**Dome-shaped two-wheel classroom robot with camera, range finder and floor sensors**

**Who and why**
- Schools teach machine learning with it. A neural network on a computer chooses each move from what the robot senses.
- While it learns it drives into arena walls, all lesson long. Pupils pick it up by its cover.

**Volume and price**
- 400 robots a year, as a middle-priced product.

**Size and mass**
- At most 145 mm across, also while turning on the spot.
- At most 110 mm high and 400 g.

**Driving**
- At least 1 m/s on hard floors, reached within 1 m from rest.
- Crosses tape and mat edges 1 mm high.

**Sensing**
- Camera looks level, at least 60 mm above the floor.
- Measures the distance to walls ahead from 10 mm to 1 m. Arena walls are 50 mm high or more.
- Never loses a tape line 20 mm wide under its sensor row.

**Power**
- 1.5 hours on a charge.
- Charges from the schools' 5 V micro-USB leads, whose plug bodies measure 10.6 x 8.5 mm, with the cover on.
- One switch cuts all power. A cell put in backwards does no harm.

**Handling**
- The cover comes off by hand, without tools, but stays on when the robot is lifted by it.
- With the cover off, the teacher reaches four USB-A sockets and the memory card.

**Environment**
- Indoors and dry, on floors with dust and hair.
- Repeated wall impacts at full speed must not damage camera, wheels or cover.

**Must fit**
- The teaching software runs on a Raspberry Pi Zero 2 W: 65 x 30 mm, holes on 58 x 23 mm, 40-pin header.

**Open**
- Layout, materials, processes and suppliers.

**Design reasoning**

## What the arena asks

At the 400 g limit the robot weighs 3.9 N. Reaching 1 m/s within 1 m takes v²/2s = 0.5 m/s², or 0.2 N. Rolling drag at 3 % adds 0.12 N. On 43 mm wheels that is 0.32/2 × 0.0215 = 0.0034 N m each.

The hard case is the wall. With the motors running free the robot could do 1.64 m/s, so an impact carries ½ × 0.4 × 1.64² = 0.54 J. I assume that ring and robot give 3 mm, which makes 1.64²/0.006 = 450 m/s². That assumption needs a test.

## Choices that fix the layout

| Question | Chosen | Alternative, and why it loses |
|---|---|---|
| Axle | In the middle, with a ball caster 47 mm ahead and one behind | Axle off centre with one caster: the 145 mm sweep allows about 7 mm of offset. A hard stop at 2.6/0.4 = 6.5 m/s², with the mass about 35 mm up, shifts the load line 23 mm, and the robot tips |
| Decks | Two round boards, 30 mm apart | One deck: between motor clamps and range socket 16 mm is free, and about 23 mm in a 145 mm ring. The computer needs 30 |
| Cells | Two 14500 in series, 7.4 V | One large cell: the 2.8 A peak at 6.6 V is 18.5 W, or 5.6 A at 3.3 V, too much for a 3 A slide switch |
| Gearing | 30:1 | 50:1: 22,000/50 = 440 rpm, 0.99 m/s even without load |
| Cover | Snap with side barbs | Screws need a tool. Magnets are extra parts to buy and glue in, while barbs are printed with the cover |

## Two wheels that always carry

Each wheel has a 6 V N20 gearmotor, rated 0.008 N m at 550 rpm against the 0.0034 needed. Speed is 550/60 × π × 0.043 = 1.24 m/s. The bridge limits each motor to 0.6 A and 0.028 N m, or 2 × 0.028/0.0215 = 2.6 N of push.

The wheel is pressed on the 3 mm D-shaft and overhangs the motor's face by 11.5 mm to its middle. A bush in the gearbox's face and its second plate carry it. A clamp with a sprung roof holds the motor on the lower board.

A loaded caster ball stands 0.6 mm above the tyres' plane, so on a flat floor the casters never lift the tyres. The price is a rock of 0.7°. At full tilt the ring's underside drops from 2.3 to 2.3 − 0.6 × 58/47 = 1.6 mm above the floor.

## A ring that meets the wall first

The bumper bulges to 130 mm across, 26 mm above the floor, well below the top of a 50 mm wall. The dome is 126 mm across at its foot, and the tyres' outer corners stay within a radius of 58 mm. The lens glass ends 7 mm behind the bezel's face.

The ultrasonic module (HC-SR04) can't read closer than about 20 mm. Its cans therefore sit 18.7 mm behind the bezel's face, at the bottom of a funnel, and most of the blind zone lies inside the robot.

Five floor sensors stand 14 mm apart, less than the tape's 20 mm, so at least one is over any line under the row.

## A cover that carries the robot and still comes off

The dome's skirt enters a groove in the bumper's rim. A barb on each side catches by 1.1 mm under the groove's outer wall. Lifting 3.9 N by friction at 0.3 takes 3.9/(2 × 0.3) = 6.5 N a side at the dome's upright foot, but about 14 N 10 mm higher, where the skin leans in 9°. Release is estimated at 25 N a side, still to be tested; if it comes near 14 N, the barbs must catch deeper. The groove's inner lip backs the skirt everywhere except 44° at each barb, where the skirt can move inward.

A plain hemisphere would not do: the camera board's upper corners lie 64.6 mm from its centre, and the inner skin is at 61.4. A second ball of 36 mm radius, blended in as a brow, covers them.

The lens passes through a hole with 0.5 mm to spare all round. Dowels between board and foot, and tapered pegs between foot and fork, help to keep it there.

## Power and wiring

The cells hold 2 × 3.7 × 0.8 = 5.9 Wh. At an estimated 3.3 W that lasts 1.8 h. The peak is 2 × 0.6 for the motors + 1.36 for the upper rail + 0.25 for the lower = 2.8 A, from cells rated 3 A.

In the bought holder, ribs stand 0.5 mm proud of each plus contact, so a reversed cell's flat end never touches it. The slide switch underneath breaks the battery line.

A 20-way ribbon, 100 mm long, joins the boards. It is long enough to lay the upper deck beside the bumper while plugging in. The camera flex runs through a slot in the upper board and an open channel in the foot. No cable crosses a moving joint.

## Pieces and how they are made

At 400 a year the large shells don't repay moulds, least of all with undercuts. Most small parts needed 800 times a year go into small moulds.

| Piece | Material | Process, and what it asks |
|---|---|---|
| Dome, bumper | PETG | Printed open side down; supports stay inside or in the bezel |
| Floor plate | PETG, smoked clear | Printed flat and solid, for even light |
| Camera foot, fork | PETG | Printed; foot on its sole, fork flat so that layers run along its arms |
| Card tab | PETG | Printed on its side, so that layers run round its bend |
| Two boards | FR4 | Etched, routed, soldered |
| Long and short posts | aluminium 6061 | Turned from hexagon bar |
| Wheel hub | ABS | Injection moulded, 0.6° draft, open toward the motor |
| Tyre | rubber NR | Compression moulded, stretched off its core |
| Motor clamp | PA6 | Injection moulded; the core forms the saddle |
| Caster cup | acetal | Injection moulded, socket open toward the board |
| Caster seat | acetal | Turned; a drill point forms the cone |

Bought: gearmotors, cells and holder, computer, camera, range module, floor sensors, lamps, switches, buzzer, infrared receiver, memory card, cables, connectors, computer spacers, 12 mm steel balls, and all screws, nuts, inserts and dowels.

## Assembly and service

1. Casters, motors, wheels and posts go on the lower board.
2. Foot, flex, computer and camera go on the upper board. The flex is latched in the open, before computer and camera are mounted.
3. The range module is screwed behind the bezel.
4. The chassis is lowered into the upturned bumper. Two eyes run on the front posts and lead the module's pins and socket together. Four screws hold the board to the lugs, and four more the floor plate.
5. Cells, ribbon, upper deck, memory card with its tab glued on, and dome follow.

The card draws out between the left tyre (0.5 mm clear) and a post (0.9 mm). Its tab passes under the upper board and turns up 1 mm outside the board's edge, to 3 mm above its top, where a fingernail can hook behind it. The infrared receiver's lens, 4 mm behind the lip, leaves too little room for a whole fingertip. The USB sockets fan out at 26°, which sets their mouths 22.5 mm apart.

## Against the brief

| Target | Verdict |
|---|---|
| 145 mm across, also turning | Met: 130.7 over the bezel, 131.4 swept |
| 110 mm high | Met: 96 |
| 400 g | Not shown: about 393 without the boards' chips, coils and solder. These must be added and the robot weighed; above 400, the dome's wall must be thinned. With brass posts it would be about 410; aluminium saves 3.0 cm³ × (8.5 − 2.7) = 17 g, but its weaker studs must pass the impact test |
| 1 m/s within 1 m | Met by calculation: 1.24 m/s, over twice the torque needed |
| 1 mm edges | Met: 1.6 mm clear at full tilt, and climbing takes 3.9 × 0.0065 = 0.025 of the motors' 0.056 N m |
| Camera level, 60 mm up | Met: 67.5, less 0.7 mm when the robot rocks forward; level within 0.7° either way |
| Range 10 mm to 1 m | To be tested, with echoes from the funnel |
| 20 mm tape | Met by spacing; sensing height to be tested |
| 1.5 h | Not shown: 1.8 from new cells at an estimated 3.3 W. The draw must be measured, and may be 3.9 W at most |
| Charging with cover on | Met: 14 x 9.2 mm hole in the bumper for the 10.6 x 8.5 mm plug body |
| One switch; reversed cell | Met: battery line cut; the cell's flat end stops 0.5 mm short |
| Cover holds, comes off by hand | To be tested |
| USB sockets and card | Sockets met; card to be tested by hand. Its end lies 16 mm inside the upper board's edge, in a gap about 13 mm wide, too narrow for most fingers, so a stiff tab reaches 19 mm further out, 2 mm past that edge |
| Repeated impacts | To be tested |
| Dust and hair | Open: the gearboxes will wear; see below |
| Middle price | Not costed; parts and labour must be priced before release |
| Raspberry Pi Zero 2 W | Met: 65 x 30 mm board on a 40-pin socket, screwed through two of its 58 x 23 mm holes |

These weak spots remain:
- The gearboxes are open, and dust and hair will wear them. A sealed gearbox would cost room and money. Either the gaps round gearbox and shaft get a seal, or the schools must be asked whether they'll replace worn motors.
- There are no encoders and no brakes. The robot holds its course by what it senses, and stops by shorting the motors.
- Changing the cells means unscrewing the upper deck.
- A new memory card needs a new tab glued on.
- With its tab on, the card doesn't fit an SD adapter, only a reader that leaves the card's last 4 mm free.
- The peak current leaves only 0.2 A below the cells' rating, before the upper converter's losses. With them worked in, the bridge's limit must drop if the sum passes 3 A.
- The floor plate narrows to 1.4 mm outside each caster hole.

design.py (build123d, millimetres) builds the pieces and their assembly, and ends with product, the parts list, where each made piece names the folder of its shop programs. Its other words: bodies: what moves as one, the first standing still; joins: how the copies of a body hold; joints: a tree, each at 0 in the pose drawn; holds_by: the pair that keeps a setting, or hand, or load; flexible: thin and springy; stops: copies that meet at the end of a range; couples: gears, screws, belts and cables; rolls: how it runs on the floor; cables: drawn only; order: each copy with the way it comes from, and how far; show: about six seconds of the product at work; slack: loose by nature, but captive; along: threaded on before the wire is fixed; in_place: wound, tied or threaded where it sits; yearly: how many are made in a year; spec: the ratings, loads, sizes and flows of such a product; turn: leaves its place by turning; aside: pushed off its place meanwhile; drives: what moves each axis; unit: two parts of one bought reducer or screw. Part 1 of 2:

FILE: design.py
"""A two-wheel learning robot with camera, range finder and floor sensors under a clip-on dome."""

from math import atan2, cos, degrees, hypot, radians, sin, sqrt, tan

from build123d import *


# The front is -y; +x is the robot's own left.
SIDES = (1, -1)
ON = (Align.CENTER, Align.CENTER, Align.MIN)
UNDER = (Align.CENTER, Align.CENTER, Align.MAX)
PRINT_GAP, LEAD_IN = 0.3, 0.5
DRAFT, ROOT_R = 0.6, 0.5
M2_CLEAR, M25_CLEAR = 2.2, 2.7
M2_NUT_AF, M2_NUT_H, M2_COLLAR_H = 4, 1.6, 0.6  # ISO 10511 nylon-insert nut
TAPPING_PILOT = 1.6  # for the 2 x 6 tapping screws

# Bumper
BUMPER_R, BELLY_Z, BELLY_R = 65, 26, 64
BUMPER_WALL = 2.4
CLEARANCE, RIM_Z = 2.3, 33
FOOT_FILLET, RIM_FILLET = 3, 0.8
OPENING_R, OPENING_H = 57, 2
WHEEL_PASS_R, WHEEL_PASS_W = 58.1, 48  # the tyres enter from below
LIP_T, LIP_H, LEDGE_T = 2, 2.4, 1.2  # inner lip and floor of the dome's groove
LIP_LAND, LIP_RAMP, LEDGE_RELIEF = 0.6, 1, 0.8  # the lip's upright foot and its lead-in; the floor is cut back beside the tyres
LUG_AT, LUG_W, LUG_H, INSERT_D = 36.5, 8, 5, 3.5  # four lugs with M2.5 heat-set inserts carry the lower board
LUGS = [(s * LUG_AT, t * LUG_AT) for t in SIDES for s in SIDES]
RIB_T, RIB_Z, EYE_D, EYE_W, EYE_H = 2.4, 8, 6.2, 9.4, 2.4  # ribs and two eyes guide the chassis in
CHARGE_HOLE_W, CHARGE_HOLE_H = 14, 9.2  # passes the 10.6 x 8.5 overmould of a micro-USB plug
BEZEL_W, BEZEL_H, BEZEL_PROUD, BEZEL_FILLET = 66, 22.2, 0.7, 0.9
MOUTH_W, MOUTH_H, MOUTH_Y, MOUTH_FILLET = 60, 17.8, -57, 0.6
THROAT_W, THROAT_H, THROAT_Y, THROAT_T = 48, 17.4, -45, 1.6

DOME_R = 63
DOME_WALL = 1.6
BROW_R, BROW_OUT, BROW_RISE, BROW_BLEND = 36, 34, 48, 6
SKIRT_H, SKIRT_STEP = 5, 0.8
SKIRT_R = DOME_R - SKIRT_STEP
# The barbs catch by 1.1 and let go at a squeeze of about 25 N a side, 10 above the rim; carrying the robot takes 5 to 10 N
BARB, BARB_H, BARB_PLAY, BARB_ARC, SQUEEZE_ARC = 1.4, 2.8, 0.4, 14, 44

# Boards and posts
BOARD_R, BOARD_T, BOARD_GAP = 55, 1.6, 30
LOWER_TOP = 16.5
LOWER_Z = LOWER_TOP - BOARD_T
UPPER_Z = LOWER_TOP + BOARD_GAP
UPPER_TOP = UPPER_Z + BOARD_T
BAY_X, BAY_W, BAY_FILLET = 33.5, 45, 1
POST_X, POST_Y, POST_AF = 42.5, 28, 5
POST_THREAD, POST_PITCH, POST_DRILL = 2.5, 0.45, 2.05  # M2.5
LONG_POST_L, SHORT_POST_L, STUD_L = BOARD_GAP, 8, 6
LONG_TAP, SHORT_TAP, TAP_RUNOUT = 6.5, 5, 1.2
RELIEF_D, RELIEF_W, POST_CHAMFER = 1.9, 1.5, 0.3
POSTS = [(s * POST_X, t * POST_Y) for t in SIDES for s in SIDES]

# Floor plate
PLATE_T, BOSS_D, HEAD_BORE_D, HEAD_BORE_H = 1.6, 9, 5.6, 2.4
WHEEL_SLOT_X, WHEEL_SLOT_W = 31.5, 42
BALL_HOLE_D = 16.6
WINDOW_W, WINDOW_L = 7.4, 6.4
SWITCH_HOLE_W, SWITCH_HOLE_L = 30, 17

# Wheels
WHEEL_D, WHEEL_W, TRACK = 43, 19, 90
AXLE_Z = WHEEL_D / 2
TYRE_WALL, SHOULDER_R, BEAD_D = 2.8, 2.6, 29
TREADS, TREAD_DEPTH, TREAD_W, TREAD_WAVE, TREAD_RIB = 20, 0.7, 3.2, 1, 0.7
DRUM_D, DRUM_W = WHEEL_D - 2 * TYRE_WALL, WHEEL_W - 2 * TYRE_WALL
HUB_WALL, HUB_RING_H, HUB_BOSS_D, HUB_EYE_D = 1.5, 2, 6.2, 2.2
HUB_RIBS, HUB_RIB_T, HUB_RIB_H = 6, 1, 4.5
HUB_PLAY, CRUSH_D, CRUSH_L, CRUSH_BITE, CRUSH_ANGLES = 0.1, 0.6, 3.5, 0.15, (225, 315)
TYRE_KEYS, KEY_D, TYRE_STRETCH = 5, 1.6, 0.3

# N20 gearmotor, 30:1: its shaft is z, its front face z = 0
MOTOR_W, MOTOR_H, GEARBOX_L, CAN_L, CAP_L = 12, 10, 9, 14, 1.2
MOTOR_BACK = GEARBOX_L + CAN_L + CAP_L
SHAFT_D, SHAFT_FLAT, SHAFT_L, FLAT_FROM = 3, 2.5, 10, 2
GEAR_PLATE_T, GEAR_PLATES = 0.8, (0, -4.4, -8.2)
GEAR_CENTRES, GEAR_PIN_D, GEAR_PLAY = 3.5, 1, 0.06
STAGES = [(16, 31), (14, 33), (13, 35), (14, 34)]
GEAR_PINS = [(GEAR_CENTRES * cos(radians(30)), s * GEAR_CENTRES / 2) for s in SIDES]
TAG_X, TAG_L, FACE_HOLES = 4, 1.6, 9
CLAMP_L, CLAMP_WALL, CLAMP_EAR_T, CLAMP_BOSS_D, CLAMP_SCREW_Y = 11.5, 1.3, 1.6, 7, 9.6
CLAMP_GAP, CLAMP_PLAY = 0.15, 0.1  # the screws draw the ears down over this gap, which bows the roof; play beside the motor
PAD_W, PAD_H, STOP_W, STOP_H = 2.4, 0.4, 3, 0.8  # the roof's pad and its stop between the gearbox plates
SADDLE_W, SADDLE_H = MOTOR_W + CLAMP_PLAY, MOTOR_H - CLAMP_GAP + PAD_H
CLAMP_X = BAY_X - 0.5 - CLAMP_L / 2
CLAMP_SCREWS = [(s * CLAMP_X, t * CLAMP_SCREW_Y) for s in SIDES for t in SIDES]

# Ball casters
BALL_D, BALL_Y, BALL_LIFT, BALL_PLAY = 12, 47, 0.4, 0.15  # a loaded ball stands 0.6 above the tyres' plane, so the tyres always carry
BALL_Z = BALL_D / 2 + BALL_LIFT
CUP_D, CUP_H, CUP_BORE = 15, 11.1, 12.5
EAR_X, EAR_D, EAR_H = 9.5, 5, 7.6
SEAT_D, SEAT_H, SEAT_CONE, SEAT_CHAMFER = 12.2, 3.5, 118, 0.4
SEAT_DEPTH = BALL_Z + (BALL_D / 2 + BALL_PLAY) / sin(radians(SEAT_CONE / 2)) - (LOWER_Z - SEAT_H)
CASTER_SCREWS = [(s * EAR_X, t * BALL_Y) for t in SIDES for s in SIDES]

# HC-SR04 range module
CAN_D, CAN_H, CAN_X, CAN_FRONT, MESH_D = 16.2, 12, 13.4, -47, 14.4
RANGE_W, RANGE_H = 45, 20
RANGE_HOLES_W, RANGE_HOLES_H, RANGE_BOSS_D = 41, 16, 4.6
RANGE_Y = CAN_FRONT + CAN_H
RANGE_SOCKET_Y, RANGE_SOCKET_H = -30.5, 8.5
PITCH, PIN, FUNNEL = 2.54, 0.64, 1.7

# Camera and its bracket
LENS_D, LENS_GAP, GLASS_D, LENS_Z, LENS_FRONT = 17.2, 0.5, 13.4, 67.5, -57.5
CAMERA_W, CAMERA_Y, CAMERA_HOLES = 32, -37, 28
CAMERA_BACK = CAMERA_Y + BOARD_T
LENS_SCREWS, LENS_SCREW_D = 20, 1.7
FOOT_W, FOOT_L, FOOT_T, FOOT_Y, FOOT_HOLES_W, FOOT_HOLES_L = 34.6, 36, 3, 8, 28.6, 30
FOOT_SCREWS = [(s * FOOT_HOLES_W / 2, FOOT_Y + t * FOOT_HOLES_L / 2) for t in SIDES for s in SIDES]
DOWEL_D, DOWEL_L, GLUE_GAP, DOWEL_HOLE = 2, 6, 0.05, 2.1
DOWELS, DOWEL_Z = [(9, -1), (-9, 16)], UPPER_Z + 0.1
WEDGE_W, WEDGE_FRONT, WEDGE_CREST, WEDGE_BACK, CHANNEL_W = 24, -10, 1.5, 22, 12.4
FORK_Z, FORK_H, FORK_ARM, FORK_KNEE = UPPER_TOP + 23, 10, 2.6, -20
FORK_HOOK, HOOK_T, HOOK_PLAY = 2.5, 1.8, 0.2
FORK_ROOT_W, FORK_ROOT_X, FORK_KNEE_T, BLOCK_W, BLOCK_L = 26, 7.5, 4, 5.2, 6
FORK_SCREW_X, FORK_SCREW_Y, FORK_SEAT, PILOT_D = 9, -6.7, 4.4, 1.8
PEG_Y, PEG_D, PEG_TIP, PEG_H = -1.6, 3.4, 2.6, 2
FLEX_T, FLEX_NARROW, FLEX_WIDE, FLEX_Z, FLEX_FOLD = 0.3, 11.5, 16, 58.5, 1.1
SLOT_W, SLOT_L, SLOT_Y = 18, 2.4, 31

# Raspberry Pi Zero 2 W: 65 x 30, holes on 58 x 23. It hangs where its card draws out between the left tyre and the post
PI_W, PI_L, PI_T, PI_HOLES_W, PI_HOLES_L, PI_Y = 65, 30, 1.4, 58, 23, 21
PI_HEADER_H, PI_SOCKET_H, PI_PIN_L = 2.5, 5.5, 4.5
PI_TOP = UPPER_Z - PI_SOCKET_H - PI_HEADER_H
PI_HEADER_Y = PI_Y - PI_HOLES_L / 2
PI_USB_X, PI_POWER_X, PI_VIDEO_X, PI_CARD_X, PI_CARD_Y = -8.9, -21.5, 20.1, 25, -1.9
PI_PORT_Y = PI_Y + PI_L / 2 + 1
PI_FLEX_Z = PI_TOP + 0.8
TAB_X, TAB_W, TAB_T, TAB_GAP, TAB_LIP, TAB_H = PI_CARD_X + 6.3, 9, 1.6, 1, 1.2, 11.5  # the memory card's tab; its lip stands 3 above the upper board
SPACER_D, SPACER_TAP = 5.1, 6
SPACERS = [(s * PI_HOLES_W / 2, PI_HEADER_Y) for s in SIDES]

# Parts on the upper board
USB_W, USB_L, USB_H, USB_R, USB_ANGLES = 13.1, 10, 6.3, 45, (-39, -13, 13, 39)
MICRO_W, MICRO_L, MICRO_H = 7.5, 5.4, 2.5
BUZZER_AT, JOYSTICK_AT, RECEIVER_AT = (31, 16), (-34, 17.5), (46, 16)
HUB_SOCKET_AT, LEAD_HOLE = (11.5, 48), 0.9

# Parts on the lower board
SENSOR_PITCH, SENSOR_Y, SENSOR_H, SENSOR_BODY_H = 14, -35.5, 8.4, 6.5
SENSORS = [(k * SENSOR_PITCH, SENSOR_Y) for k in range(-2, 3)]
LEDS = [(-33.5, 26.5), (-19.5, 41.7), (19.5, 41.7), (33.5, 26.5)]
SWITCH_Y, SWITCH_H, SWITCH_TRAVEL = 15.5, 6.4, 3
CELL_D, CELL_L, BAY_D = 14.2, 50, 14.7  # 14500 cell; the bay takes the largest of IEC 60086, 14.5
HOLDER_L, HOLDER_BAY, HOLDER_H, HOLDER_WALL, HOLDER_END, HOLDER_Y = 57, 15.2, 11.5, 1, 11.5, 29
CELL_Z = LOWER_TOP + HOLDER_WALL + CELL_D / 2
CONTACT_T, CONTACT_W, CELL_PIN_W, CELL_PIN_L, CELL_PIN_HOLE = 0.5, 2.4, 1, 2.6, 1.5
POLE_GAP, POLE_RIB_W, POLE_RIB_H = 6.2, 1.5, 1  # passes the plus pole of IEC 60086, at most 5.5 across and at least 1 high
CELL_PIN_X = HOLDER_L / 2 - HOLDER_WALL - CONTACT_T / 2
SPRING_L = HOLDER_L - 2 * HOLDER_WALL - CONTACT_T - CELL_L
LINK_Y, LINK_WAYS, LINK_HEADER_H, LINK_PLUG_TOP, LINK_EXIT = -21, 20, 9, 12.6, 11
LINK_PLUG_W, LINK_PLUG_T, RIBBON_T, RIBBON_R = 30.4, 6.2, 0.9, 2.75
MOTOR_SOCKET_X, MOTOR_SOCKET_Y = 13, 9.6


def belly(z, off=0):
    """Radius of the bumper's bowed wall at height z, moved outward by off."""
    return BUMPER_R - BELLY_R + sqrt((BELLY_R + off) ** 2 - (z - BELLY_Z) ** 2)


def sector(start):
    """The upright plane through the robot's axis at that angle from +x."""
    return Plane.XZ.rotated((0, 0, start))


def twin_ball(wall):
    """Half section of dome and brow about the line through their centres, wall inside the skin."""
    with BuildSketch(Plane(origin=(0, 0, 0), x_dir=(0, -cos(radians(BROW_RISE)), sin(radians(BROW_RISE))), z_dir=(1, 0, 0))) as section:
        Circle(DOME_R - wall)
        with Locations((BROW_OUT, 0)):
            Circle(BROW_R - wall)
        fillet([v for v in section.vertices() if abs(v.Y) > 1], BROW_BLEND + wall)
        Rectangle(4 * DOME_R, 2 * DOME_R, align=(Align.CENTER, Align.MIN), mode=Mode.INTERSECT)
    return section.sketch


def make_dome():
    """It comes off by hand, and so gives access to joystick, USB sockets and serial socket. Origin at the centre of the hemisphere."""
    brow_axis = Axis((0, 0, 0), (0, -cos(radians(BROW_RISE)), sin(radians(BROW_RISE))))
    inside = SKIRT_R - DOME_WALL
    skin, room = twin_ball(0), twin_ball(DOME_WALL)
    with BuildPart() as dome:
        revolve(skin, brow_axis)
        revolve(room, brow_axis, mode=Mode.SUBTRACT)
        split(bisect_by=Plane.XY)
        # Skirt that enters the bumper's groove
        with BuildSketch(Plane.XZ):
            Polygon((inside, -SKIRT_H), (SKIRT_R - PRINT_GAP, -SKIRT_H), (SKIRT_R, PRINT_GAP - SKIRT_H), (SKIRT_R, -SKIRT_STEP), (DOME_R, 0),
                    (SKIRT_R - PRINT_GAP, SKIRT_H), (inside, 0), align=None)
        revolve(axis=Axis.Z)
        # A barb on each side: squeezing the dome draws them out of their pockets
        for side in (0, 180):
            with BuildSketch(sector(side - BARB_ARC / 2)):
                Polygon((SKIRT_R - 1, PRINT_GAP - SKIRT_H), (SKIRT_R, PRINT_GAP - SKIRT_H), (SKIRT_R + BARB, BARB_H - 0.2 - SKIRT_H),
                        (SKIRT_R + BARB, BARB_H - SKIRT_H), (SKIRT_R - 1, BARB_H - SKIRT_H), align=None)
            revolve(axis=Axis.Z, revolution_arc=BARB_ARC)
        # Lens hole, and the notch over the bezel that clocks the dome
        with BuildSketch(Plane.XZ):
            with Locations((0, LENS_Z - RIM_Z)):
                Circle(LENS_D / 2 + LENS_GAP)
            SlotOverall(BEZEL_W + 2 * PRINT_GAP, BEZEL_H + 2 * PRINT_GAP)
            Rectangle(BEZEL_W + 2 * PRINT_GAP, 2 * SKIRT_H, align=(Align.CENTER, Align.MAX))
        extrude(amount=2 * DOME_R, mode=Mode.SUBTRACT)
        # Lead-in for the lens
        lens_hole = dome.faces().filter_by(GeomType.CYLINDER).sort_by(Axis.Z)[-1]
        chamfer([e for e in lens_hole.edges() if e.geom_type != GeomType.LINE and ((e @ 0.5) - brow_axis.direction * BROW_OUT).length < BROW_R - DOME_WALL / 2], LEAD_IN)
    return dome.part


def bezel_blank():
    """The bezel before its funnel is cut: its face follows the bumper's bow, a little proud of it."""
    low, high = RIM_Z - BEZEL_H, RIM_Z + BEZEL_H
    with BuildPart() as bezel:
        with BuildSketch(Plane.XZ):
            with BuildLine():
                ThreePointArc(*[(belly(z, BEZEL_PROUD), z) for z in (low, RIM_Z, high)])
                Polyline((belly(high, BEZEL_PROUD), high), (0, high), (0, low), (belly(low, BEZEL_PROUD), low))
            make_face()
        revolve(axis=Axis.Z)
        with BuildSketch(Plane.XZ.offset(-THROAT_Y - THROAT_T)):
            with Locations((0, RIM_Z)):
                SlotOverall(BEZEL_W, BEZEL_H)
        extrude(amount=BUMPER_R, mode=Mode.INTERSECT)
        fillet(bezel.faces().sort_by(Axis.Y)[0].edges(), BEZEL_FILLET)
    return bezel.part


def make_bumper():
    """Origin on the floor, on the robot's axis."""
    groove_z, groove_out, groove_in = RIM_Z - SKIRT_H, SKIRT_R + PRINT_GAP, SKIRT_R - DOME_WALL - PRINT_GAP
    lip_r, ledge_z, wall_top, wall_foot = groove_in - LIP_T, groove_z - LEDGE_T, groove_z - SKIRT_H, CLEARANCE + 2 * OPENING_H
    bezel = bezel_blank()
    with BuildPart() as bumper:
        # Wall and groove; the ramp on the inner lip leads the dome's skirt in while the barbs hold it pressed inward
        with BuildSketch(Plane.XZ) as section:
            with BuildLine():
                ThreePointArc(*[(belly(z), z) for z in (CLEARANCE, BELLY_Z, RIM_Z)])
                Polyline((belly(RIM_Z), RIM_Z), (groove_out + SKIRT_STEP, RIM_Z), (groove_out, RIM_Z - SKIRT_STEP), (groove_out, groove_z), (groove_in, groove_z),
                         (groove_in, groove_z + LIP_LAND), (groove_in - LIP_RAMP, groove_z + LIP_H), (lip_r, groove_z + LIP_H), (lip_r, ledge_z),
                         (belly(wall_top, -BUMPER_WALL), wall_top))
                ThreePointArc(*[(belly(z, -BUMPER_WALL), z) for z in (wall_top, LOWER_TOP, wall_foot)])
                Polyline((belly(wall_foot, -BUMPER_WALL), wall_foot), (OPENING_R, CLEARANCE + OPENING_H), (OPENING_R, CLEARANCE), (belly(CLEARANCE), CLEARANCE))
            make_face()
            fillet(section.vertices().group_by(Axis.Y)[0].sort_by(Axis.X)[-1], FOOT_FILLET)
            fillet(section.vertices().group_by(Axis.Y)[-1].sort_by(Axis.X)[-1], RIM_FILLET)
        revolve(axis=Axis.Z)
        # Catch pockets; the inner lip backs the skirt but for a short arc beside them, where a firm squeeze frees the dome
        for side in (0, 180):
            with BuildSketch(sector(side - BARB_ARC / 2 - 2)):
                with Locations((SKIRT_R, groove_z)):
                    Rectangle(BARB + 0.2, BARB_H + BARB_PLAY, align=Align.MIN)
            revolve(axis=Axis.Z, revolution_arc=BARB_ARC + 4, mode=Mode.SUBTRACT)
            with BuildSketch(sector(side - SQUEEZE_ARC / 2)):
                with Locations((lip_r - 1, groove_z)):
                    Rectangle(LIP_T + 2, SKIRT_H, align=Align.MIN)
                    Rectangle(LEDGE_RELIEF + 1, SKIRT_H, align=(Align.MIN, Align.CENTER))
            revolve(axis=Axis.Z, revolution_arc=SQUEEZE_ARC, mode=Mode.SUBTRACT)
        # Way for the tyres
        with BuildSketch():
            Circle(WHEEL_PASS_R)
            Rectangle(2 * BUMPER_R, WHEEL_PASS_W, mode=Mode.INTERSECT)
        extrude(amount=LOWER_Z, mode=Mode.SUBTRACT)
        # Four lugs for the lower board, and two eyes that run on the front posts and so lead the range module's socket onto its pins
        for places, width, height, hole, lead_in in ((LUGS, LUG_W, LUG_H, INSERT_D, 0.2), (POSTS[2:], EYE_W, EYE_H, EYE_D, LEAD_IN)):
            for x, y in places:
                with BuildSketch(Plane(origin=(x, y, LOWER_TOP), x_dir=(x, y, 0), z_dir=(0, 0, 1))):
                    Circle(width / 2)
                    Rectangle(belly(LOWER_TOP, -1) - hypot(x, y), width, align=(Align.MIN, Align.CENTER))
                extrude(amount=height)
                with Locations((x, y, LOWER_TOP)):
                    Cylinder(hole / 2, height, align=ON, mode=Mode.SUBTRACT)
                    Cone(hole / 2 + lead_in, hole / 2, lead_in, align=ON, mode=Mode.SUBTRACT)
        # Under each lug, a rib that leads the lower board in and centres it
        for x, y in LUGS:
            with BuildSketch(sector(degrees(atan2(y, x)))):
                Polygon((belly(wall_foot, -1), wall_foot - 1), (belly(LOWER_TOP, -1.5), LOWER_TOP + 1), (BOARD_R + PRINT_GAP, LOWER_TOP + 1),
                        (BOARD_R + PRINT_GAP, RIB_Z), (OPENING_R + 1, CLEARANCE + OPENING_H), align=None)
            extrude(amount=RIB_T / 2, both=True)
        # Bezel with its funnel and the holes for the two cans
        add(bezel)
        for y, width, height in ((THROAT_Y, THROAT_W, THROAT_H), (MOUTH_Y, MOUTH_W, MOUTH_H), (-BUMPER_R - 2, MOUTH_W + 1, MOUTH_H + 0.2)):
            with BuildSketch(Plane.XZ.offset(-y)):
                with Locations((0, RIM_Z)):
                    SlotOverall(width, height)
        loft(ruled=True, mode=Mode.SUBTRACT)
        fillet(bumper.edges(Select.NEW).filter_by(lambda e: all(hypot(p.X, p.Y) > belly(p.Z, BEZEL_PROUD) - 0.1 for p in (e @ 0, e @ 0.5, e @ 1))), MOUTH_FILLET)
        with BuildSketch(Plane.XZ):
            with Locations(*[(s * CAN_X, RIM_Z) for s in SIDES]):
                Circle(CAN_D / 2 + PRINT_GAP)
        extrude(amount=-CAN_FRONT, mode=Mode.SUBTRACT)
        # Behind the bezel: lead-ins for the cans, and four bosses that seat the range module; the upper two take its screws
        with Locations(*[(s * CAN_X, THROAT_Y + THROAT_T, RIM_Z) for s in SIDES]):
            Cone(CAN_D / 2 + PRINT_GAP + LEAD_IN, CAN_D / 2 + PRINT_GAP, LEAD_IN, rotation=(90, 0, 0), align=ON, mode=Mode.SUBTRACT)
        with BuildSketch(Plane.XZ.offset(-RANGE_Y)):
            with Locations((0, RIM_Z)):
                with GridLocations(RANGE_HOLES_W, RANGE_HOLES_H, 2, 2):
                    Circle(RANGE_BOSS_D / 2)
        extrude(amount=RANGE_Y - THROAT_Y - THROAT_T + LEAD_IN)
        with Locations(*[(s * RANGE_HOLES_W / 2, RANGE_Y, RIM_Z + RANGE_HOLES_H / 2) for s in SIDES]):
            Cylinder(TAPPING_PILOT / 2, 6, rotation=(90, 0, 0), align=ON, mode=Mode.SUBTRACT)
        # Hole for a micro-USB plug, through which the charge lamp shows
        with BuildSketch(Plane.XZ):
            with Locations((0, LOWER_TOP + MICRO_H / 2)):
                RectangleRounded(CHARGE_HOLE_W, CHARGE_HOLE_H, 2.5)
        extrude(amount=-2 * BUMPER_R, mode=Mode.SUBTRACT)
    return bumper.part


def make_floor_plate():
    """Translucent, so that the colour lamps light the floor. Origin on its underside."""
    with BuildPart() as plate:
        with BuildSketch():
            Circle(OPENING_R - PRINT_GAP)
            with Locations(*[(s * (WHEEL_SLOT_X + BOARD_R / 2), 0) for s in SIDES]):
                RectangleRounded(BOARD_R, WHEEL_SLOT_W, 1.5, mode=Mode.SUBTRACT)
            with Locations(*[(0, s * BALL_Y) for s in SIDES]):
                Circle(BALL_HOLE_D / 2, mode=Mode.SUBTRACT)
            with Locations(*SENSORS):
                RectangleRounded(WINDOW_W, WINDOW_L, 0.5, mode=Mode.SUBTRACT)
            with Locations((0, SENSOR_Y - WINDOW_L / 2)):
                Rectangle(WINDOW_W, WINDOW_L / 2, mode=Mode.SUBTRACT)
            with Locations((0, SWITCH_Y)):
                SlotOverall(SWITCH_HOLE_W, SWITCH_HOLE_L, mode=Mode.SUBTRACT)
        extrude(amount=PLATE_T)
        with Locations(*POSTS):
            Cylinder(BOSS_D / 2, LOWER_Z - SHORT_POST_L - CLEARANCE, align=ON)
            Cylinder(HEAD_BORE_D / 2, HEAD_BORE_H, align=ON, mode=Mode.SUBTRACT)
            Hole(M25_CLEAR / 2 + 0.1)
    return plate.part


def make_lower_board():
    with BuildPart() as board:
        with BuildSketch():
            Circle(BOARD_R)
            with Locations(*[(s * (BAY_X + BOARD_R / 2), 0) for s in SIDES]):
                RectangleRounded(BOARD_R, BAY_W, BAY_FILLET, mode=Mode.SUBTRACT)
        extrude(amount=BOARD_T)
        with Locations(*POSTS, *LUGS):
            Hole(M25_CLEAR / 2)
        with Locations(*CLAMP_SCREWS, *CASTER_SCREWS):
            Hole(M2_CLEAR / 2)
        with Locations((0, HOLDER_Y)):
            with GridLocations(2 * CELL_PIN_X, HOLDER_BAY, 2, 2):
                Hole(CELL_PIN_HOLE / 2)
    return board.part


def make_upper_board():
    with BuildPart() as board:
        with BuildSketch():
            Circle(BOARD_R)
            with Locations((0, SLOT_Y)):
                SlotOverall(SLOT_W, SLOT_L, mode=Mode.SUBTRACT)
        extrude(amount=BOARD_T)
        with Locations(*POSTS):
            Hole(M25_CLEAR / 2)
        with Locations(*FOOT_SCREWS):
            Hole(M2_CLEAR / 2)
        with Locations(*DOWELS):
            Hole(DOWEL_HOLE / 2)
        with Locations(RECEIVER_AT):
            with GridLocations(0, PITCH, 1, 3):
                Hole(LEAD_HOLE / 2)
    return board.part


def post_section(length):
    """Half section that leaves the hexagon's corners chamfered at both ends."""
    flat, corner = POST_AF / 2, POST_AF / 2 + 2 * POST_CHAMFER
    with BuildSketch(Plane.XZ) as section:
        Polygon((0, 0), (flat, 0), (corner, corner - flat), (corner, length - corner + flat), (flat, length), (0, length), align=None)
    return section.sketch


def tapped_section(z, way, depth):
    """Half section of a blind M2.5 hole that starts at z: thread, drilled run-out and drill point."""
    major, minor, drilled = POST_THREAD / 2, POST_DRILL / 2, depth + TAP_RUNOUT
    points = [(0, 0), (major, 0), (major, depth), (minor, depth), (minor, drilled), (0, drilled + minor / tan(radians(59)))]
    with BuildSketch(Plane.XZ) as section:
        Polygon(*[(r, z + way * d) for r, d in points][::way], align=None)
    return section.sketch


def make_long_post():
    ends, holes = post_section(LONG_POST_L), [tapped_section(0, 1, LONG_TAP), tapped_section(LONG_POST_L, -1, LONG_TAP)]
    with BuildPart() as post:
        with BuildSketch():
            RegularPolygon(POST_AF / 2, 6, major_radius=False)
        extrude(amount=LONG_POST_L)
        revolve(ends, Axis.Z, mode=Mode.INTERSECT)
        for hole in holes:
            revolve(hole, Axis.Z, mode=Mode.SUBTRACT)
    return post.part


def make_short_post():
    ends, hole = post_section(SHORT_POST_L), tapped_section(0, 1, SHORT_TAP)
    with BuildPart() as post:
        with BuildSketch():
            RegularPolygon(POST_AF / 2, 6, major_radius=False)
        extrude(amount=SHORT_POST_L)
        revolve(ends, Axis.Z, mode=Mode.INTERSECT)
        revolve(hole, Axis.Z, mode=Mode.SUBTRACT)
        with Locations((0, 0, SHORT_POST_L)):
            Cylinder(RELIEF_D / 2, RELIEF_W, align=ON)
        with Locations((0, 0, SHORT_POST_L + RELIEF_W)):
            Cylinder(POST_THREAD / 2, STUD_L - RELIEF_W, align=ON)
        chamfer(post.edges().sort_by(Axis.Z)[-1], POST_CHAMFER)
    return post.part


def d_section(z, play=0):
    """The gearmotor's 3 mm D-shaft, with so much play on its round part."""
    with BuildSketch(Plane.XY.offset(z)) as section:
        Circle((SHAFT_D + play) / 2)
        with Locations((0, SHAFT_FLAT - SHAFT_D / 2)):
            Rectangle(SHAFT_D, SHAFT_D, align=(Align.CENTER, Align.MIN), mode=Mode.SUBTRACT)
    return section.sketch


def make_hub():
    """Origin in the middle of the wheel, z outward."""
    face, web, lean = DRUM_W / 2, DRUM_W / 2 - HUB_WALL, DRUM_W * tan(radians(DRAFT))
    drum, ring, boss = DRUM_D / 2, BEAD_D / 2, HUB_BOSS_D / 2
    shaft_end = BAY_X + SHAFT_L - TRACK / 2
    bore = d_section(-WHEEL_W / 2, HUB_PLAY)
    with BuildPart() as hub:
        with BuildSketch(Plane.XZ) as section:
            Polygon((0, -WHEEL_W / 2), (boss - lean, -WHEEL_W / 2), (boss, web), (drum - HUB_WALL - lean, web), (drum - HUB_WALL, -face), (drum + lean, -face),
                    (drum, face - 0.5), (drum - 0.5, face), (ring, face), (ring - 0.1, face + HUB_RING_H), (ring - 1.2, face + HUB_RING_H), (ring - HUB_WALL - 0.3, face),
                    (boss + 0.6, face), (boss, face + HUB_RING_H / 2), (0, face + HUB_RING_H / 2), align=None)
            fillet([v for v in section.vertices() if abs(v.Y - web) < 0.01 or (abs(v.Y - face) < 0.01 and v.X < ring)], ROOT_R)
        revolve(axis=Axis.Z)
        with BuildSketch(Plane.XY.offset(web)):
            with PolarLocations(drum / 2 + 0.6, HUB_RIBS):
                Rectangle(drum - boss, HUB_RIB_T)
        extrude(amount=-HUB_RIB_H, taper=DRAFT)
        fillet(hub.edges(Select.NEW).filter_by(lambda e: e.center().Z > web - HUB_RIB_H + 0.5), ROOT_R - 0.1)
        # Keys that drive the tyre
        with Locations((0, 0, -face)):
            with PolarLocations(drum, TYRE_KEYS, start_angle=90):
                Cone(KEY_D / 2, KEY_D / 2 - lean, DRUM_W - 1, align=ON)
        # D-bore up to a shoulder, with a lead-in; once the flat has entered, two crush ribs press the shaft against it
        extrude(bore, shaft_end + WHEEL_W / 2, mode=Mode.SUBTRACT)
        for angle in CRUSH_ANGLES:
            with Locations(Rot(0, 0, angle) * Pos((SHAFT_D + CRUSH_D) / 2 - CRUSH_BITE, 0, shaft_end)):
                Cylinder(CRUSH_D / 2, CRUSH_L, align=UNDER)
        with Locations((0, 0, -WHEEL_W / 2)):
            Cone(SHAFT_D / 2 + 0.4, SHAFT_D / 2 - 0.6, 1, align=ON, mode=Mode.SUBTRACT)
        with Locations((0, 0, shaft_end)):
            Cone(HUB_EYE_D / 2 - 0.2, HUB_EYE_D / 2 + 0.1, WHEEL_W / 2 - shaft_end, align=ON, mode=Mode.SUBTRACT)
    return hub.part


def make_tyre():
    """Moulded a little smaller inside than the drum that it is stretched over."""
    half, crown = WHEEL_W / 2, WHEEL_D / 2
    with BuildPart() as groove:
        with BuildSketch(Plane.XZ.offset(TREAD_DEPTH * 5 - crown)):
            with BuildLine():
                for x in (-TREAD_W / 2, TREAD_W / 2):
                    ThreePointArc((x, -half), (x - TREAD_WAVE, -half / 2), (x, 0))
                    ThreePointArc((x, 0), (x + TREAD_WAVE, half / 2), (x, half))
                for z in (-half, half):
                    Line((-TREAD_W / 2, z), (TREAD_W / 2, z))
            make_face()
        extrude(amount=-TREAD_DEPTH * 6)
        with BuildSketch(Plane.XZ) as root:
            Rectangle(crown - TREAD_DEPTH, WHEEL_W + 0.2, align=(Align.MIN, Align.CENTER))
            fillet(root.vertices().group_by(Axis.X)[-1], SHOULDER_R - TREAD_DEPTH)
        revolve(axis=Axis.Z, mode=Mode.SUBTRACT)
        # A thin rib crosses each groove in the middle
        Cylinder(crown + 1, TREAD_RIB, mode=Mode.SUBTRACT)
    with BuildPart() as tyre:
        with BuildSketch(Plane.XZ) as section:
            with Locations((BEAD_D / 2, 0)):
                Rectangle(crown - BEAD_D / 2, WHEEL_W, align=(Align.MIN, Align.CENTER))
            fillet(section.vertices().group_by(Axis.X)[-1], SHOULDER_R)
            chamfer(section.vertices().group_by(Axis.X)[0], 0.6)
            RectangleRounded(DRUM_D - TYRE_STRETCH, DRUM_W, 0.5, mode=Mode.SUBTRACT)
        revolve(axis=Axis.Z)
        with Locations((0, 0, -DRUM_W / 2)):
            with PolarLocations(DRUM_D / 2, TYRE_KEYS, start_angle=90):
                Cylinder(KEY_D / 2, DRUM_W - 1, align=ON, mode=Mode.SUBTRACT)
        with PolarLocations(0, TREADS, start_angle=180 / TREADS):
            add(groove.part, mode=Mode.SUBTRACT)
    return tyre.part


def make_motor_clamp():
    """Its roof is a leaf spring that presses the motor on the board. Origin level with the ears' soles, under the middle of the saddle."""
    inner, lean, top = SADDLE_W / 2, SADDLE_H * tan(radians(DRAFT)), SADDLE_H + CLAMP_WALL
    ears = [(0, s * CLAMP_SCREW_Y) for s in SIDES]
    with BuildPart() as clamp:
        with BuildSketch():
            Rectangle(CLAMP_L, 2 * (inner + lean + CLAMP_WALL))
        extrude(amount=top, taper=DRAFT)
        fillet(clamp.edges().filter_by(Axis.X).group_by(Axis.Z)[-1], CLAMP_WALL)
        with BuildSketch():
            RectangleRounded(CLAMP_L, 2 * CLAMP_SCREW_Y + CLAMP_BOSS_D, 3)
        extrude(amount=CLAMP_EAR_T)
        fillet([e for e in clamp.edges().filter_by(Axis.X) if abs(e.center().Z - CLAMP_EAR_T) < 0.01 and abs(e.center().Y) < CLAMP_SCREW_Y], ROOT_R)
        with Locations(*ears):
            Cylinder(CLAMP_BOSS_D / 2 - 0.1, CLAMP_EAR_T + M2_NUT_H, align=ON)
            Hole(M2_CLEAR / 2)
        # Pockets that keep the nuts from turning
        with BuildSketch(Plane.XY.offset(CLAMP_EAR_T)):
            with Locations(*ears):
                RegularPolygon(M2_NUT_AF / 2 + 0.05, 6, major_radius=False)
        extrude(amount=M2_NUT_H, mode=Mode.SUBTRACT)
        with BuildSketch(Plane.YZ) as saddle:
            Polygon((-inner - lean, 0), (inner + lean, 0), (inner, SADDLE_H), (-inner, SADDLE_H), align=None)
            fillet(saddle.vertices().group_by(Axis.Y)[-1], ROOT_R)
        extrude(amount=CLAMP_L, both=True, mode=Mode.SUBTRACT)
        # Only a pad in the middle of the roof bears on the motor
        with Locations((0, 0, SADDLE_H)):
            Box(CLAMP_L - 1, PAD_W, PAD_H, align=UNDER)
        # A stop between the front gearbox plates, on the side away from the gear pins, holds the motor along its shaft
        with Locations((BAY_X - CLAMP_X + (GEAR_PLATES[1] - GEAR_PLATE_T) / 2, -STOP_W / 2, SADDLE_H)):
            Box(-GEAR_PLATES[1] - GEAR_PLATE_T - 2 * CLAMP_PLAY, STOP_W, PAD_H + STOP_H, align=UNDER)
    return clamp.part


def make_caster_cup():
    """Origin on the face that lies against the board."""
    centre, ball = BALL_Z - LOWER_Z, BALL_D / 2 + BALL_PLAY
    lip, lean = sqrt(ball ** 2 - (CUP_H + centre) ** 2), CUP_H * tan(radians(DRAFT))
    with BuildPart() as cup:
        with BuildSketch():
            SlotCenterToCenter(2 * EAR_X, EAR_D)
        extrude(amount=-EAR_H, taper=DRAFT)
        Cone(CUP_D / 2 - lean, CUP_D / 2, CUP_H, align=UNDER)
        fillet(cup.edges(Select.NEW).filter_by(lambda e: e.center().Z < -1), ROOT_R)
        chamfer(cup.edges().sort_by(Axis.Z)[0], 0.5)
        # The ball goes in from above and can't pass the lip
        with BuildSketch(Plane.XZ):
            with BuildLine():
                Polyline((lip, -CUP_H), (0, -CUP_H), (0, 0), (CUP_BORE / 2, 0), (ball, centre))
                RadiusArc((ball, centre), (lip, -CUP_H), ball)
            make_face()
        revolve(axis=Axis.Z, mode=Mode.SUBTRACT)
        with Locations(*[(s * EAR_X, 0) for s in SIDES]):
            Cone(M2_CLEAR / 2, M2_CLEAR / 2 + lean, EAR_H, align=UNDER, mode=Mode.SUBTRACT)
    return cup.part


def make_caster_seat():
    """Origin on the face toward the ball."""
    with BuildPart() as seat:
        Cylinder(SEAT_D / 2, SEAT_H, align=ON)
        chamfer(seat.edges().sort_by(Axis.Z)[0], SEAT_CHAMFER)
        Cone(SEAT_DEPTH * tan(radians(SEAT_CONE / 2)), 0, SEAT_DEPTH, align=ON, mode=Mode.SUBTRACT)
    return seat.part


def make_camera_foot():
    """Origin on the upper board, on the robot's axis."""
    top = FORK_Z - UPPER_TOP
    with BuildPart() as foot:
        with BuildSketch():
            with Locations((0, FOOT_Y)):
                RectangleRounded(FOOT_W, FOOT_L, 3)
        extrude(amount=FOOT_T)
        with BuildSketch(Plane.YZ):
            Polygon((WEDGE_FRONT, FOOT_T), (WEDGE_BACK, FOOT_T), (WEDGE_CREST, top), (WEDGE_FRONT, top), align=None)
        extrude(amount=WEDGE_W / 2, both=True)
        # The camera flex is laid into an open channel, which the fork then bridges
        with Locations((0, FOOT_Y, FLEX_Z - UPPER_TOP - SLOT_L / 2)):
            Box(CHANNEL_W, FOOT_L, top, align=ON, mode=Mode.SUBTRACT)
        with Locations(*FOOT_SCREWS):
            Hole(M2_CLEAR / 2 + 0.1)
        # Two dowels set the foot on the board, and two tapered pegs the fork on the foot, so that the lens meets its hole in the dome
        with Locations(*DOWELS):
            Cylinder((DOWEL_D + GLUE_GAP) / 2, DOWEL_Z + DOWEL_L - UPPER_TOP, align=ON, mode=Mode.SUBTRACT)
            Cone(DOWEL_D / 2 + PRINT_GAP, DOWEL_D / 2 - PRINT_GAP, 2 * PRINT_GAP, align=ON, mode=Mode.SUBTRACT)
        with Locations(*[(s * FORK_SCREW_X, PEG_Y, top) for s in SIDES]):
            Cone(PEG_D / 2, PEG_TIP / 2, PEG_H, align=ON)
        with Locations(*[(s * FORK_SCREW_X, FORK_SCREW_Y, top) for s in SIDES]):
            Cylinder(PILOT_D / 2, 7, align=UNDER, mode=Mode.SUBTRACT)
    return foot.part


def make_camera_fork():
    """The camera board slides up behind two square hooks and is screwed to the blocks behind it. Origin on its underside, on the robot's axis."""
    edge, out, block = CAMERA_W / 2 + PRINT_GAP, CAMERA_W / 2 + FORK_ARM, (CAMERA_HOLES - BLOCK_W) / 2
    hook, hook_y, screw_z = CAMERA_W / 2 - FORK_HOOK, CAMERA_Y - HOOK_PLAY, LENS_Z + CAMERA_HOLES / 2 - FORK_Z
    with BuildPart() as fork:
        with BuildSketch():
            Polygon((0, WEDGE_CREST), (0, WEDGE_FRONT), (FORK_ROOT_X, WEDGE_FRONT), (out - FORK_KNEE_T, FORK_KNEE - 1), (block, CAMERA_BACK + BLOCK_L),
                    (block, CAMERA_BACK), (edge, CAMERA_BACK), (edge, hook_y), (hook, hook_y), (hook, hook_y - HOOK_T), (out, hook_y - HOOK_T),
                    (out, FORK_KNEE), (FORK_ROOT_W / 2, FORK_SCREW_Y), (FORK_ROOT_W / 2, WEDGE_CREST), align=None)
            mirror(about=Plane.YZ)
        extrude(amount=FORK_H)
        with BuildSketch():
            with Locations((0, (CAMERA_BACK + hook_y) / 2)):
                Rectangle(2 * (edge + LEAD_IN), CAMERA_BACK - hook_y + 2 * LEAD_IN)
        extrude(amount=LEAD_IN, taper=45, mode=Mode.SUBTRACT)
        # Blocks for the screws in the board's upper holes, whose heads the hooks clear
        with Locations(*[(s * CAMERA_HOLES / 2, CAMERA_BACK, FORK_H) for s in SIDES]):
            Box(BLOCK_W, BLOCK_L, screw_z + BLOCK_W / 2 - FORK_H, align=(Align.CENTER, Align.MIN, Align.MIN))
        with Locations(*[(s * CAMERA_HOLES / 2, CAMERA_BACK, screw_z) for s in SIDES]):
            Cylinder(TAPPING_PILOT / 2, BLOCK_L, rotation=(-90, 0, 0), align=ON, mode=Mode.SUBTRACT)
            Cylinder(2.2, BLOCK_L, rotation=(90, 0, 0), align=ON, mode=Mode.SUBTRACT)
        with Locations(*[(s * FORK_SCREW_X, PEG_Y) for s in SIDES]):
            Cone(PEG_D / 2, PEG_TIP / 2, PEG_H, align=ON, mode=Mode.SUBTRACT)
            Cylinder(PEG_TIP / 2, PEG_H + 2 * PRINT_GAP, align=ON, mode=Mode.SUBTRACT)
        with Locations(*[(s * FORK_SCREW_X, FORK_SCREW_Y, FORK_H) for s in SIDES]):
            CounterBoreHole(1.25, 2.4, FORK_H - FORK_SEAT)
    return fork.part


def make_card_tab():
    """Glued on the memory card, it passes under the upper board and turns up outside its edge. Origin on the robot's axis, level with the card's top."""
    lip_r = BOARD_R + TAB_GAP
    with BuildPart() as tab:
        with BuildSketch():
            Circle(lip_r + TAB_LIP)
            with Locations((TAB_X, PI_Y + PI_CARD_Y)):
                Rectangle(BOARD_R, TAB_W, align=(Align.MIN, Align.CENTER), mode=Mode.INTERSECT)
        extrude(amount=TAB_H)
        with Locations((0, 0, TAB_T)):
            Cylinder(lip_r, TAB_H, align=ON, mode=Mode.SUBTRACT)
    return tab.part


# Bought parts


def pan_screw(d, length, head_d, head_h):
    """ISO 7045, or a tapping screw with the same head."""
    with BuildPart() as screw:
        Cylinder(head_d / 2, head_h, align=ON)
        fillet(screw.edges().sort_by(Axis.Z)[-1], head_h / 2)
        Cylinder(d / 2, length, align=UNDER)
        chamfer(screw.edges().sort_by(Axis.Z)[0], d / 8)
        with Locations((0, 0, head_h)):
            for turn in (0, 90):
                Box(d, d / 5, head_h / 2, rotation=(0, 0, turn), align=UNDER, mode=Mode.SUBTRACT)
    return screw.part


def make_nut():
    with BuildPart() as nut:
        with BuildSketch():
            RegularPolygon(M2_NUT_AF / 2, 6, major_radius=False)
        extrude(amount=M2_NUT_H)
        with Locations((0, 0, M2_NUT_H)):
            Cone(1.9, 1.6, M2_COLLAR_H, align=ON)
        Hole(1)
    return nut.part


def make_insert():
    with BuildPart() as insert:
        Cylinder(INSERT_D / 2, 4, align=UNDER)
        Hole(POST_THREAD / 2)
    return insert.part


def make_dowel():
    with BuildPart() as dowel:
        Cylinder(DOWEL_D / 2, DOWEL_L, align=ON)
        chamfer(dowel.edges().filter_by(GeomType.CIRCLE), 0.2)
    return dowel.part


def make_ball():
    with BuildPart() as ball:
        Sphere(BALL_D / 2)
    return ball.part


def motor_section(z):
    with BuildSketch(Plane.XY.offset(z)) as section:
        Circle(MOTOR_W / 2)
        Rectangle(MOTOR_W, MOTOR_H, mode=Mode.INTERSECT)
    return section.sketch


def make_motor_can():
    outline = motor_section(-GEARBOX_L)
    with BuildPart() as can:
        extrude(outline, -CAN_L)
        with Locations((0, 0, -GEARBOX_L - 1)):
            Cylinder(4.2, CAN_L, align=UNDER, mode=Mode.SUBTRACT)
        Hole((GEAR_PIN_D + GEAR_PLAY) / 2)
        with Locations(*[(s * 1.8, t * MOTOR_H / 2, -GEARBOX_L - CAN_L / 2) for s in SIDES for t in SIDES]):
            Box(0.6, 0.4, 5, mode=Mode.SUBTRACT)
    return can.part


def make_motor_cap():
    outline = motor_section(-MOTOR_BACK)
    with BuildPart() as cap:
        extrude(outline, CAP_L)
        with Locations((0, 0, -MOTOR_BACK)):
            Cylinder(2.5, CAP_L, align=UNDER)
        Hole((GEAR_PIN_D + GEAR_PLAY) / 2)
    return cap.part


def make_motor_tag():
    with BuildPart() as tag:
        Box(0.3, 1.5, TAG_L, align=UNDER)
    return tag.part


def pitch_radii(stage):
    """Pitch radii of that stage's pinion and wheel, each less half the play."""
    return [GEAR_CENTRES * teeth / sum(STAGES[stage]) - GEAR_PLAY / 2 for teeth in STAGES[stage]]


def make_motor_rotor():
    with BuildPart() as rotor:
        with Locations((0, 0, -MOTOR_BACK - 1)):
            Cylinder(GEAR_PIN_D / 2, MOTOR_BACK + 1 - 7.3, align=ON)
        # Pinion, thrust collar, three-pole armature and commutator
        with Locations((0, 0, -7.3)):
            Cylinder(pitch_radii(0)[0], 1.6, align=UNDER)
        with Locations((0, 0, -GEARBOX_L - 1.1)):
            Cylinder(1.2, CAN_L - 1.2, align=UNDER)
        with BuildSketch(Plane.XY.offset(-GEARBOX_L - 2.5)):
            Circle(3.9)
            with PolarLocations(3.5, 3):
                Rectangle(2, 1, mode=Mode.SUBTRACT)
        extrude(amount=-8)
    return rotor.part


def make_gearbox_frame():
    with BuildPart() as frame:
        with BuildSketch(*[Plane.XY.offset(z) for z in GEAR_PLATES]):
            RectangleRounded(MOTOR_W, MOTOR_H, 0.6)
        extrude(amount=-GEAR_PLATE_T)
        with Locations((0, 0, GEAR_PLATES[1])):
            with Locations(GEAR_PINS[1]):
                Cylinder(pitch_radii(2)[0] + 0.2, GEAR_PLATE_T, align=UNDER, mode=Mode.SUBTRACT)
            Cylinder((1.5 + GEAR_PLAY) / 2, GEAR_PLATE_T, align=UNDER, mode=Mode.SUBTRACT)
        with Locations((0, 0, GEAR_PLATES[2])):
            Cylinder(2, GEAR_PLATE_T, align=UNDER, mode=Mode.SUBTRACT)
        # Pillars, gear pins and the output bush
        with Locations(*[(-4.4, s * 3.3) for s in SIDES]):
            Cylinder(1.1, GEARBOX_L, align=UNDER)
        with Locations(*GEAR_PINS):
            Cylinder(GEAR_PIN_D / 2, GEARBOX_L, align=UNDER)
        Cylinder(2, 0.7, align=ON)
        Cylinder((SHAFT_D + GEAR_PLAY) / 2, 2 * GEAR_PLATE_T, mode=Mode.SUBTRACT)
        # The face's two M1.6 holes stay empty
        with GridLocations(FACE_HOLES, 0, 2, 1):
            Cylinder(0.8, GEAR_PLATE_T, align=UNDER, mode=Mode.SUBTRACT)
    return frame.part


def gear_cluster(stage, wheel_z, pinion_to):
    """The wheel of that stage on the pinion of the next, running on a pin."""
    with BuildPart() as gear:
        with Locations((0, 0, wheel_z)):
            Cylinder(pitch_radii(stage)[1], GEAR_PLATE_T, align=ON)
            Cylinder(pitch_radii(stage + 1)[0], pinion_to - wheel_z, align=ON)
        Hole((GEAR_PIN_D + GEAR_PLAY) / 2)
    return gear.part


def make_first_gear():
    return gear_cluster(0, -8.1, -5.3)


def make_second_gear():
    return gear_cluster(1, -6.1, -0.9)


def make_third_gear():
    return gear_cluster(2, -4.3, -0.9)

def make_output_shaft():
    flat = d_section(FLAT_FROM)
    with BuildPart() as shaft:
        extrude(flat, SHAFT_L - FLAT_FROM)
        with Locations((0, 0, GEAR_PLATES[1] + 0.1)):
            Cylinder(0.75, GEAR_PLATE_T, align=UNDER)
            Cylinder(0.95, 2, align=ON)
        with Locations((0, 0, -GEAR_PLATE_T - 0.1)):
            Cylinder(SHAFT_D / 2, FLAT_FROM + GEAR_PLATE_T + 0.1, align=ON)
            Cylinder(pitch_radii(3)[1], 2, align=UNDER)
    return shaft.part


def make_range_board():
    """Origin in the middle of its front face, z forward."""
    with BuildPart() as board:
        with BuildSketch():
            RectangleRounded(RANGE_W, RANGE_H, 1)
            with GridLocations(RANGE_HOLES_W, RANGE_HOLES_H, 2, 2):
                Circle(M2_CLEAR / 2, mode=Mode.SUBTRACT)
        extrude(amount=-BOARD_T)
        with Locations((0, 1.5, -BOARD_T)):
            with GridLocations(15, 0, 3, 1):
                Box(4, 9, 1.5, align=UNDER)
        with BuildSketch():
            with Locations((0, RANGE_H / 2 - 3)):
                SlotOverall(9, 4)
        extrude(amount=3.5)
    return board.part


def make_range_header():
    """Four right-angle pins at 2.54 mm; origin on the socket's top."""
    reach = RANGE_SOCKET_Y - RANGE_Y - BOARD_T
    with BuildPart() as header:
        with Locations((0, PITCH / 2 - reach)):
            Box(4 * PITCH, PITCH, PITCH, align=ON)
        with GridLocations(PITCH, 0, 4, 1):
            with Locations((0, PIN / 2, PITCH / 2)):
                Box(PIN, reach, PIN, align=(Align.CENTER, Align.MAX, Align.CENTER))
            with Locations((0, 0, PITCH / 2)):
                Box(PIN, PIN, 7, align=UNDER)
        chamfer(header.edges().group_by(Axis.Z)[0], 0.2)
    return header.part


def pin_socket(columns, rows, height):
    """Each way opens in a funnel."""
    with BuildPart() as socket:
        Box(columns * PITCH, rows * PITCH, height, align=ON)
        with Locations((0, 0, height)):
            with GridLocations(PITCH, PITCH, columns, rows):
                Box(PIN, PIN, height - 0.5, align=UNDER, mode=Mode.SUBTRACT)
                Cone(PIN / 2 - 0.1, FUNNEL / 2, 0.6, align=UNDER, mode=Mode.SUBTRACT)
    return socket.part


def make_range_can():
    with BuildPart() as can:
        Cylinder(CAN_D / 2, CAN_H, align=ON)
        fillet(can.edges().sort_by(Axis.Z)[-1], 0.6)
        with Locations((0, 0, CAN_H)):
            Cylinder(MESH_D / 2, CAN_H - 3, align=UNDER, mode=Mode.SUBTRACT)
        # The resonator's cone behind the mesh
        with Locations((0, 0, 3)):
            Cone(1, 4.6, 4, align=ON)
        with Locations((0, 0, 4)):
            Cone(0, 4.3, 3, align=ON, mode=Mode.SUBTRACT)
    return can.part


def make_range_mesh():
    cells = [p for p in HexLocations(0.5, 17, 17).locations if p.position.length < MESH_D / 2 - 0.6]
    with BuildPart() as mesh:
        with BuildSketch():
            Circle(MESH_D / 2)
            with Locations(*cells):
                RegularPolygon(0.36, 6, major_radius=False, mode=Mode.SUBTRACT)
        extrude(amount=0.2)
    return mesh.part


def make_camera_board():
    """Origin in the middle of its front face, z forward; the flex socket is on its back."""
    with BuildPart() as board:
        Box(CAMERA_W, CAMERA_W, BOARD_T, align=UNDER)
        with GridLocations(CAMERA_HOLES, CAMERA_HOLES, 2, 2):
            Hole(M2_CLEAR / 2)
        with GridLocations(LENS_SCREWS, 0, 2, 1):
            Hole(LENS_SCREW_D / 2)
        with Locations((0, 4 - CAMERA_W / 2, -BOARD_T)):
            Box(21, 5.5, 2.4, align=UNDER)
        with Locations((0, 2 - CAMERA_W / 2, -BOARD_T - 1.2)):
            Box(FLEX_WIDE, 6, FLEX_T, mode=Mode.SUBTRACT)
    return board.part


def make_lens_barrel():
    length = CAMERA_Y - LENS_FRONT
    with BuildPart() as barrel:
        with BuildSketch(Plane.XZ):
            # Holder, M12 x 0.5 focusing thread and lens head
            Polygon((4, 0), (8.5, 0), (8.5, length - 7), (6, length - 7), (6, length - 6), (LENS_D / 2, length - 6), (LENS_D / 2, length - 0.3), (LENS_D / 2 - 0.3, length),
                    (GLASS_D / 2, length), (GLASS_D / 2, length - 2), (GLASS_D / 2 + 0.5, length - 2), (GLASS_D / 2 + 0.5, length - 3), (4, length - 3), align=None)
        revolve(axis=Axis.Z)
        # The holder's two ears, and their screws from behind the board
        with BuildSketch():
            SlotCenterToCenter(LENS_SCREWS, 4)
            Circle(8, mode=Mode.SUBTRACT)
        extrude(amount=4)
        with GridLocations(LENS_SCREWS, 0, 2, 1):
            Cylinder(LENS_SCREW_D / 2, BOARD_T, align=UNDER)
            with Locations((0, 0, -BOARD_T)):
                Cylinder(LENS_SCREW_D - 0.2, 0.8, align=UNDER)
    return barrel.part


def make_lens_glass():
    with BuildPart() as glass:
        with BuildSketch(Plane.XZ):
            with BuildLine():
                Polyline((0, 0.8), (0, -3), (GLASS_D / 2 + 0.5, -3), (GLASS_D / 2 + 0.5, -2), (GLASS_D / 2, -2), (GLASS_D / 2, -0.8))
                TangentArc((0, 0.8), (GLASS_D / 2, -0.8), tangent=(1, 0))
            make_face()
        revolve(axis=Axis.Z)
    return glass.part


def make_camera_flex():
    """Folded on a jig: back over the computer, diagonally toward the front and back again, so that its contacts face the board in both sockets.
    It then rises through the slot and runs through the foot. Origin under the robot's middle."""
    low, middle, high = (PI_FLEX_Z + 2 * k * FLEX_FOLD for k in (1, 2, 3))
    half, tail_y, sag_z = FLEX_NARROW / 2, CAMERA_BACK + 1.2, UPPER_TOP + 0.6
    turn_x, turn_y = -PI_W / 2 - 1.5, PI_Y - half - 0.5
    with BuildPart() as flex:
        with BuildSketch(Plane.YZ):
            with BuildLine():
                Line((PI_Y - half, middle), (turn_y, middle))
                TangentArc((turn_y, middle), (turn_y, high), tangent=(-1, 0))
                FilletPolyline((turn_y, high), (SLOT_Y, high), (SLOT_Y, FLEX_Z), (WEDGE_FRONT - 3, FLEX_Z), (tail_y + 8, sag_z), (tail_y, sag_z),
                               (tail_y, LENS_Z - CAMERA_W / 2 + 5), radius=1.5)
            trace(line_width=FLEX_T)
        extrude(amount=FLEX_WIDE / 2, both=True)
        with BuildSketch():
            Polygon((0, BOARD_R), (0, -BOARD_R), (FLEX_WIDE, -BOARD_R), (FLEX_WIDE / 2, tail_y + 10), (half, WEDGE_FRONT - 5), (half, BOARD_R), align=None)
            mirror(about=Plane.YZ)
        extrude(amount=LENS_Z, mode=Mode.INTERSECT)
        with BuildSketch(Plane.XZ.offset(-PI_Y)):
            with BuildLine():
                Line((2.5 - PI_W / 2, PI_FLEX_Z), (turn_x, PI_FLEX_Z))
                TangentArc((turn_x, PI_FLEX_Z), (turn_x, low), tangent=(-1, 0))
                Line((turn_x, low), (-half, low))
            trace(line_width=FLEX_T)
        extrude(amount=half, both=True)
        with BuildSketch(*[Plane.XY.offset(z - FLEX_T / 2) for z in (low, middle)]):
            Polygon((-half, PI_Y - half), (half, PI_Y - half), (-half, PI_Y + half), align=None)
        extrude(amount=FLEX_T)
        with BuildSketch(Plane(origin=(0, PI_Y, low + FLEX_FOLD), x_dir=(1, 1, 0), z_dir=(1, -1, 0))):
            Circle(FLEX_FOLD + FLEX_T / 2)
            Circle(FLEX_FOLD - FLEX_T / 2, mode=Mode.SUBTRACT)
            Rectangle(4 * FLEX_FOLD, 4 * FLEX_FOLD, align=(Align.MIN, Align.CENTER), mode=Mode.INTERSECT)
        extrude(amount=half * sqrt(2), both=True)
    return flex.part


def make_computer():
    """Origin in the middle of its top face."""
    with BuildPart() as board:
        with BuildSketch():
            RectangleRounded(PI_W, PI_L, 3)
            with GridLocations(PI_HOLES_W, PI_HOLES_L, 2, 2):
                Circle(M25_CLEAR / 2, mode=Mode.SUBTRACT)
        extrude(amount=-PI_T)
    return board.part


def make_spacer():
    """Surface-mount steel spacer with a blind M2.5 thread; origin on the computer."""
    with BuildPart() as spacer:
        Cylinder(SPACER_D / 2, UPPER_Z - PI_TOP, align=ON)
        Cylinder(POST_THREAD / 2, SPACER_TAP, align=ON, mode=Mode.SUBTRACT)
    return spacer.part


def make_computer_chip():
    with BuildPart() as chip:
        Box(15, 15, 1.2, align=ON)
    return chip.part


def make_computer_radio():
    with BuildPart() as shield:
        Box(12, 12, 1.6, align=ON)
    return shield.part


def make_computer_header():
    with BuildPart() as header:
        Box(20 * PITCH, 2 * PITCH, PI_HEADER_H, align=ON)
        with GridLocations(PITCH, PITCH, 20, 2):
            Box(PIN, PIN, PI_HEADER_H + PI_PIN_L, align=ON)
    return header.part


def make_computer_flex_socket():
    """Origin on the computer's edge."""
    with BuildPart() as socket:
        Box(4, 16, 1.5, align=(Align.MIN, Align.CENTER, Align.MIN))
        with Locations((0, 0, PI_FLEX_Z - PI_TOP)):
            Box(5, FLEX_NARROW, FLEX_T, mode=Mode.SUBTRACT)
    return socket.part


def make_card_slot():
    with BuildPart() as slot:
        Box(11.4, 12, 1.4, align=ON)
        with Locations((1, 0, 0.3)):
            Box(11.4, 11, 0.8, align=ON, mode=Mode.SUBTRACT)
    return slot.part


def make_memory_card():
    """microSD: 15 x 11."""
    with BuildPart() as card:
        with BuildSketch():
            RectangleRounded(15, 11, 0.8)
        extrude(amount=0.8)
    return card.part


def port_section(y, width, height, z):
    """A plug's or socket's outline with the two keying corners, facing +y."""
    with BuildSketch(Plane.XZ.offset(-y)) as section:
        with Locations((0, z)):
            Rectangle(width, height)
        chamfer(section.vertices().group_by(Axis.Y)[0], height / 3)
    return section.sketch


def port(width, length, height):
    """A socket's shell; origin on the board under its mouth, which faces +y."""
    shell, mouth = port_section(0, width, height, height / 2), port_section(0, width - 0.6, height - 0.65, height / 2)
    with BuildPart() as socket:
        extrude(shell, length)
        extrude(mouth, length - 1.5, mode=Mode.SUBTRACT)
    return socket.part


def make_usb_plug():
    """Right-angle micro-USB plug, 6.9 x 1.85; placed like the socket that it sits in."""
    tongue = port_section(0, MICRO_W - 0.6, MICRO_H - 0.65, MICRO_H / 2)
    with BuildPart() as plug:
        with Locations((0, 0, MICRO_H / 2)):
            Box(10, 6, 5, align=(Align.CENTER, Align.MIN, Align.CENTER))
        fillet(plug.edges().filter_by(Axis.Y), 1)
        extrude(tongue, 3.5)
    return plug.part
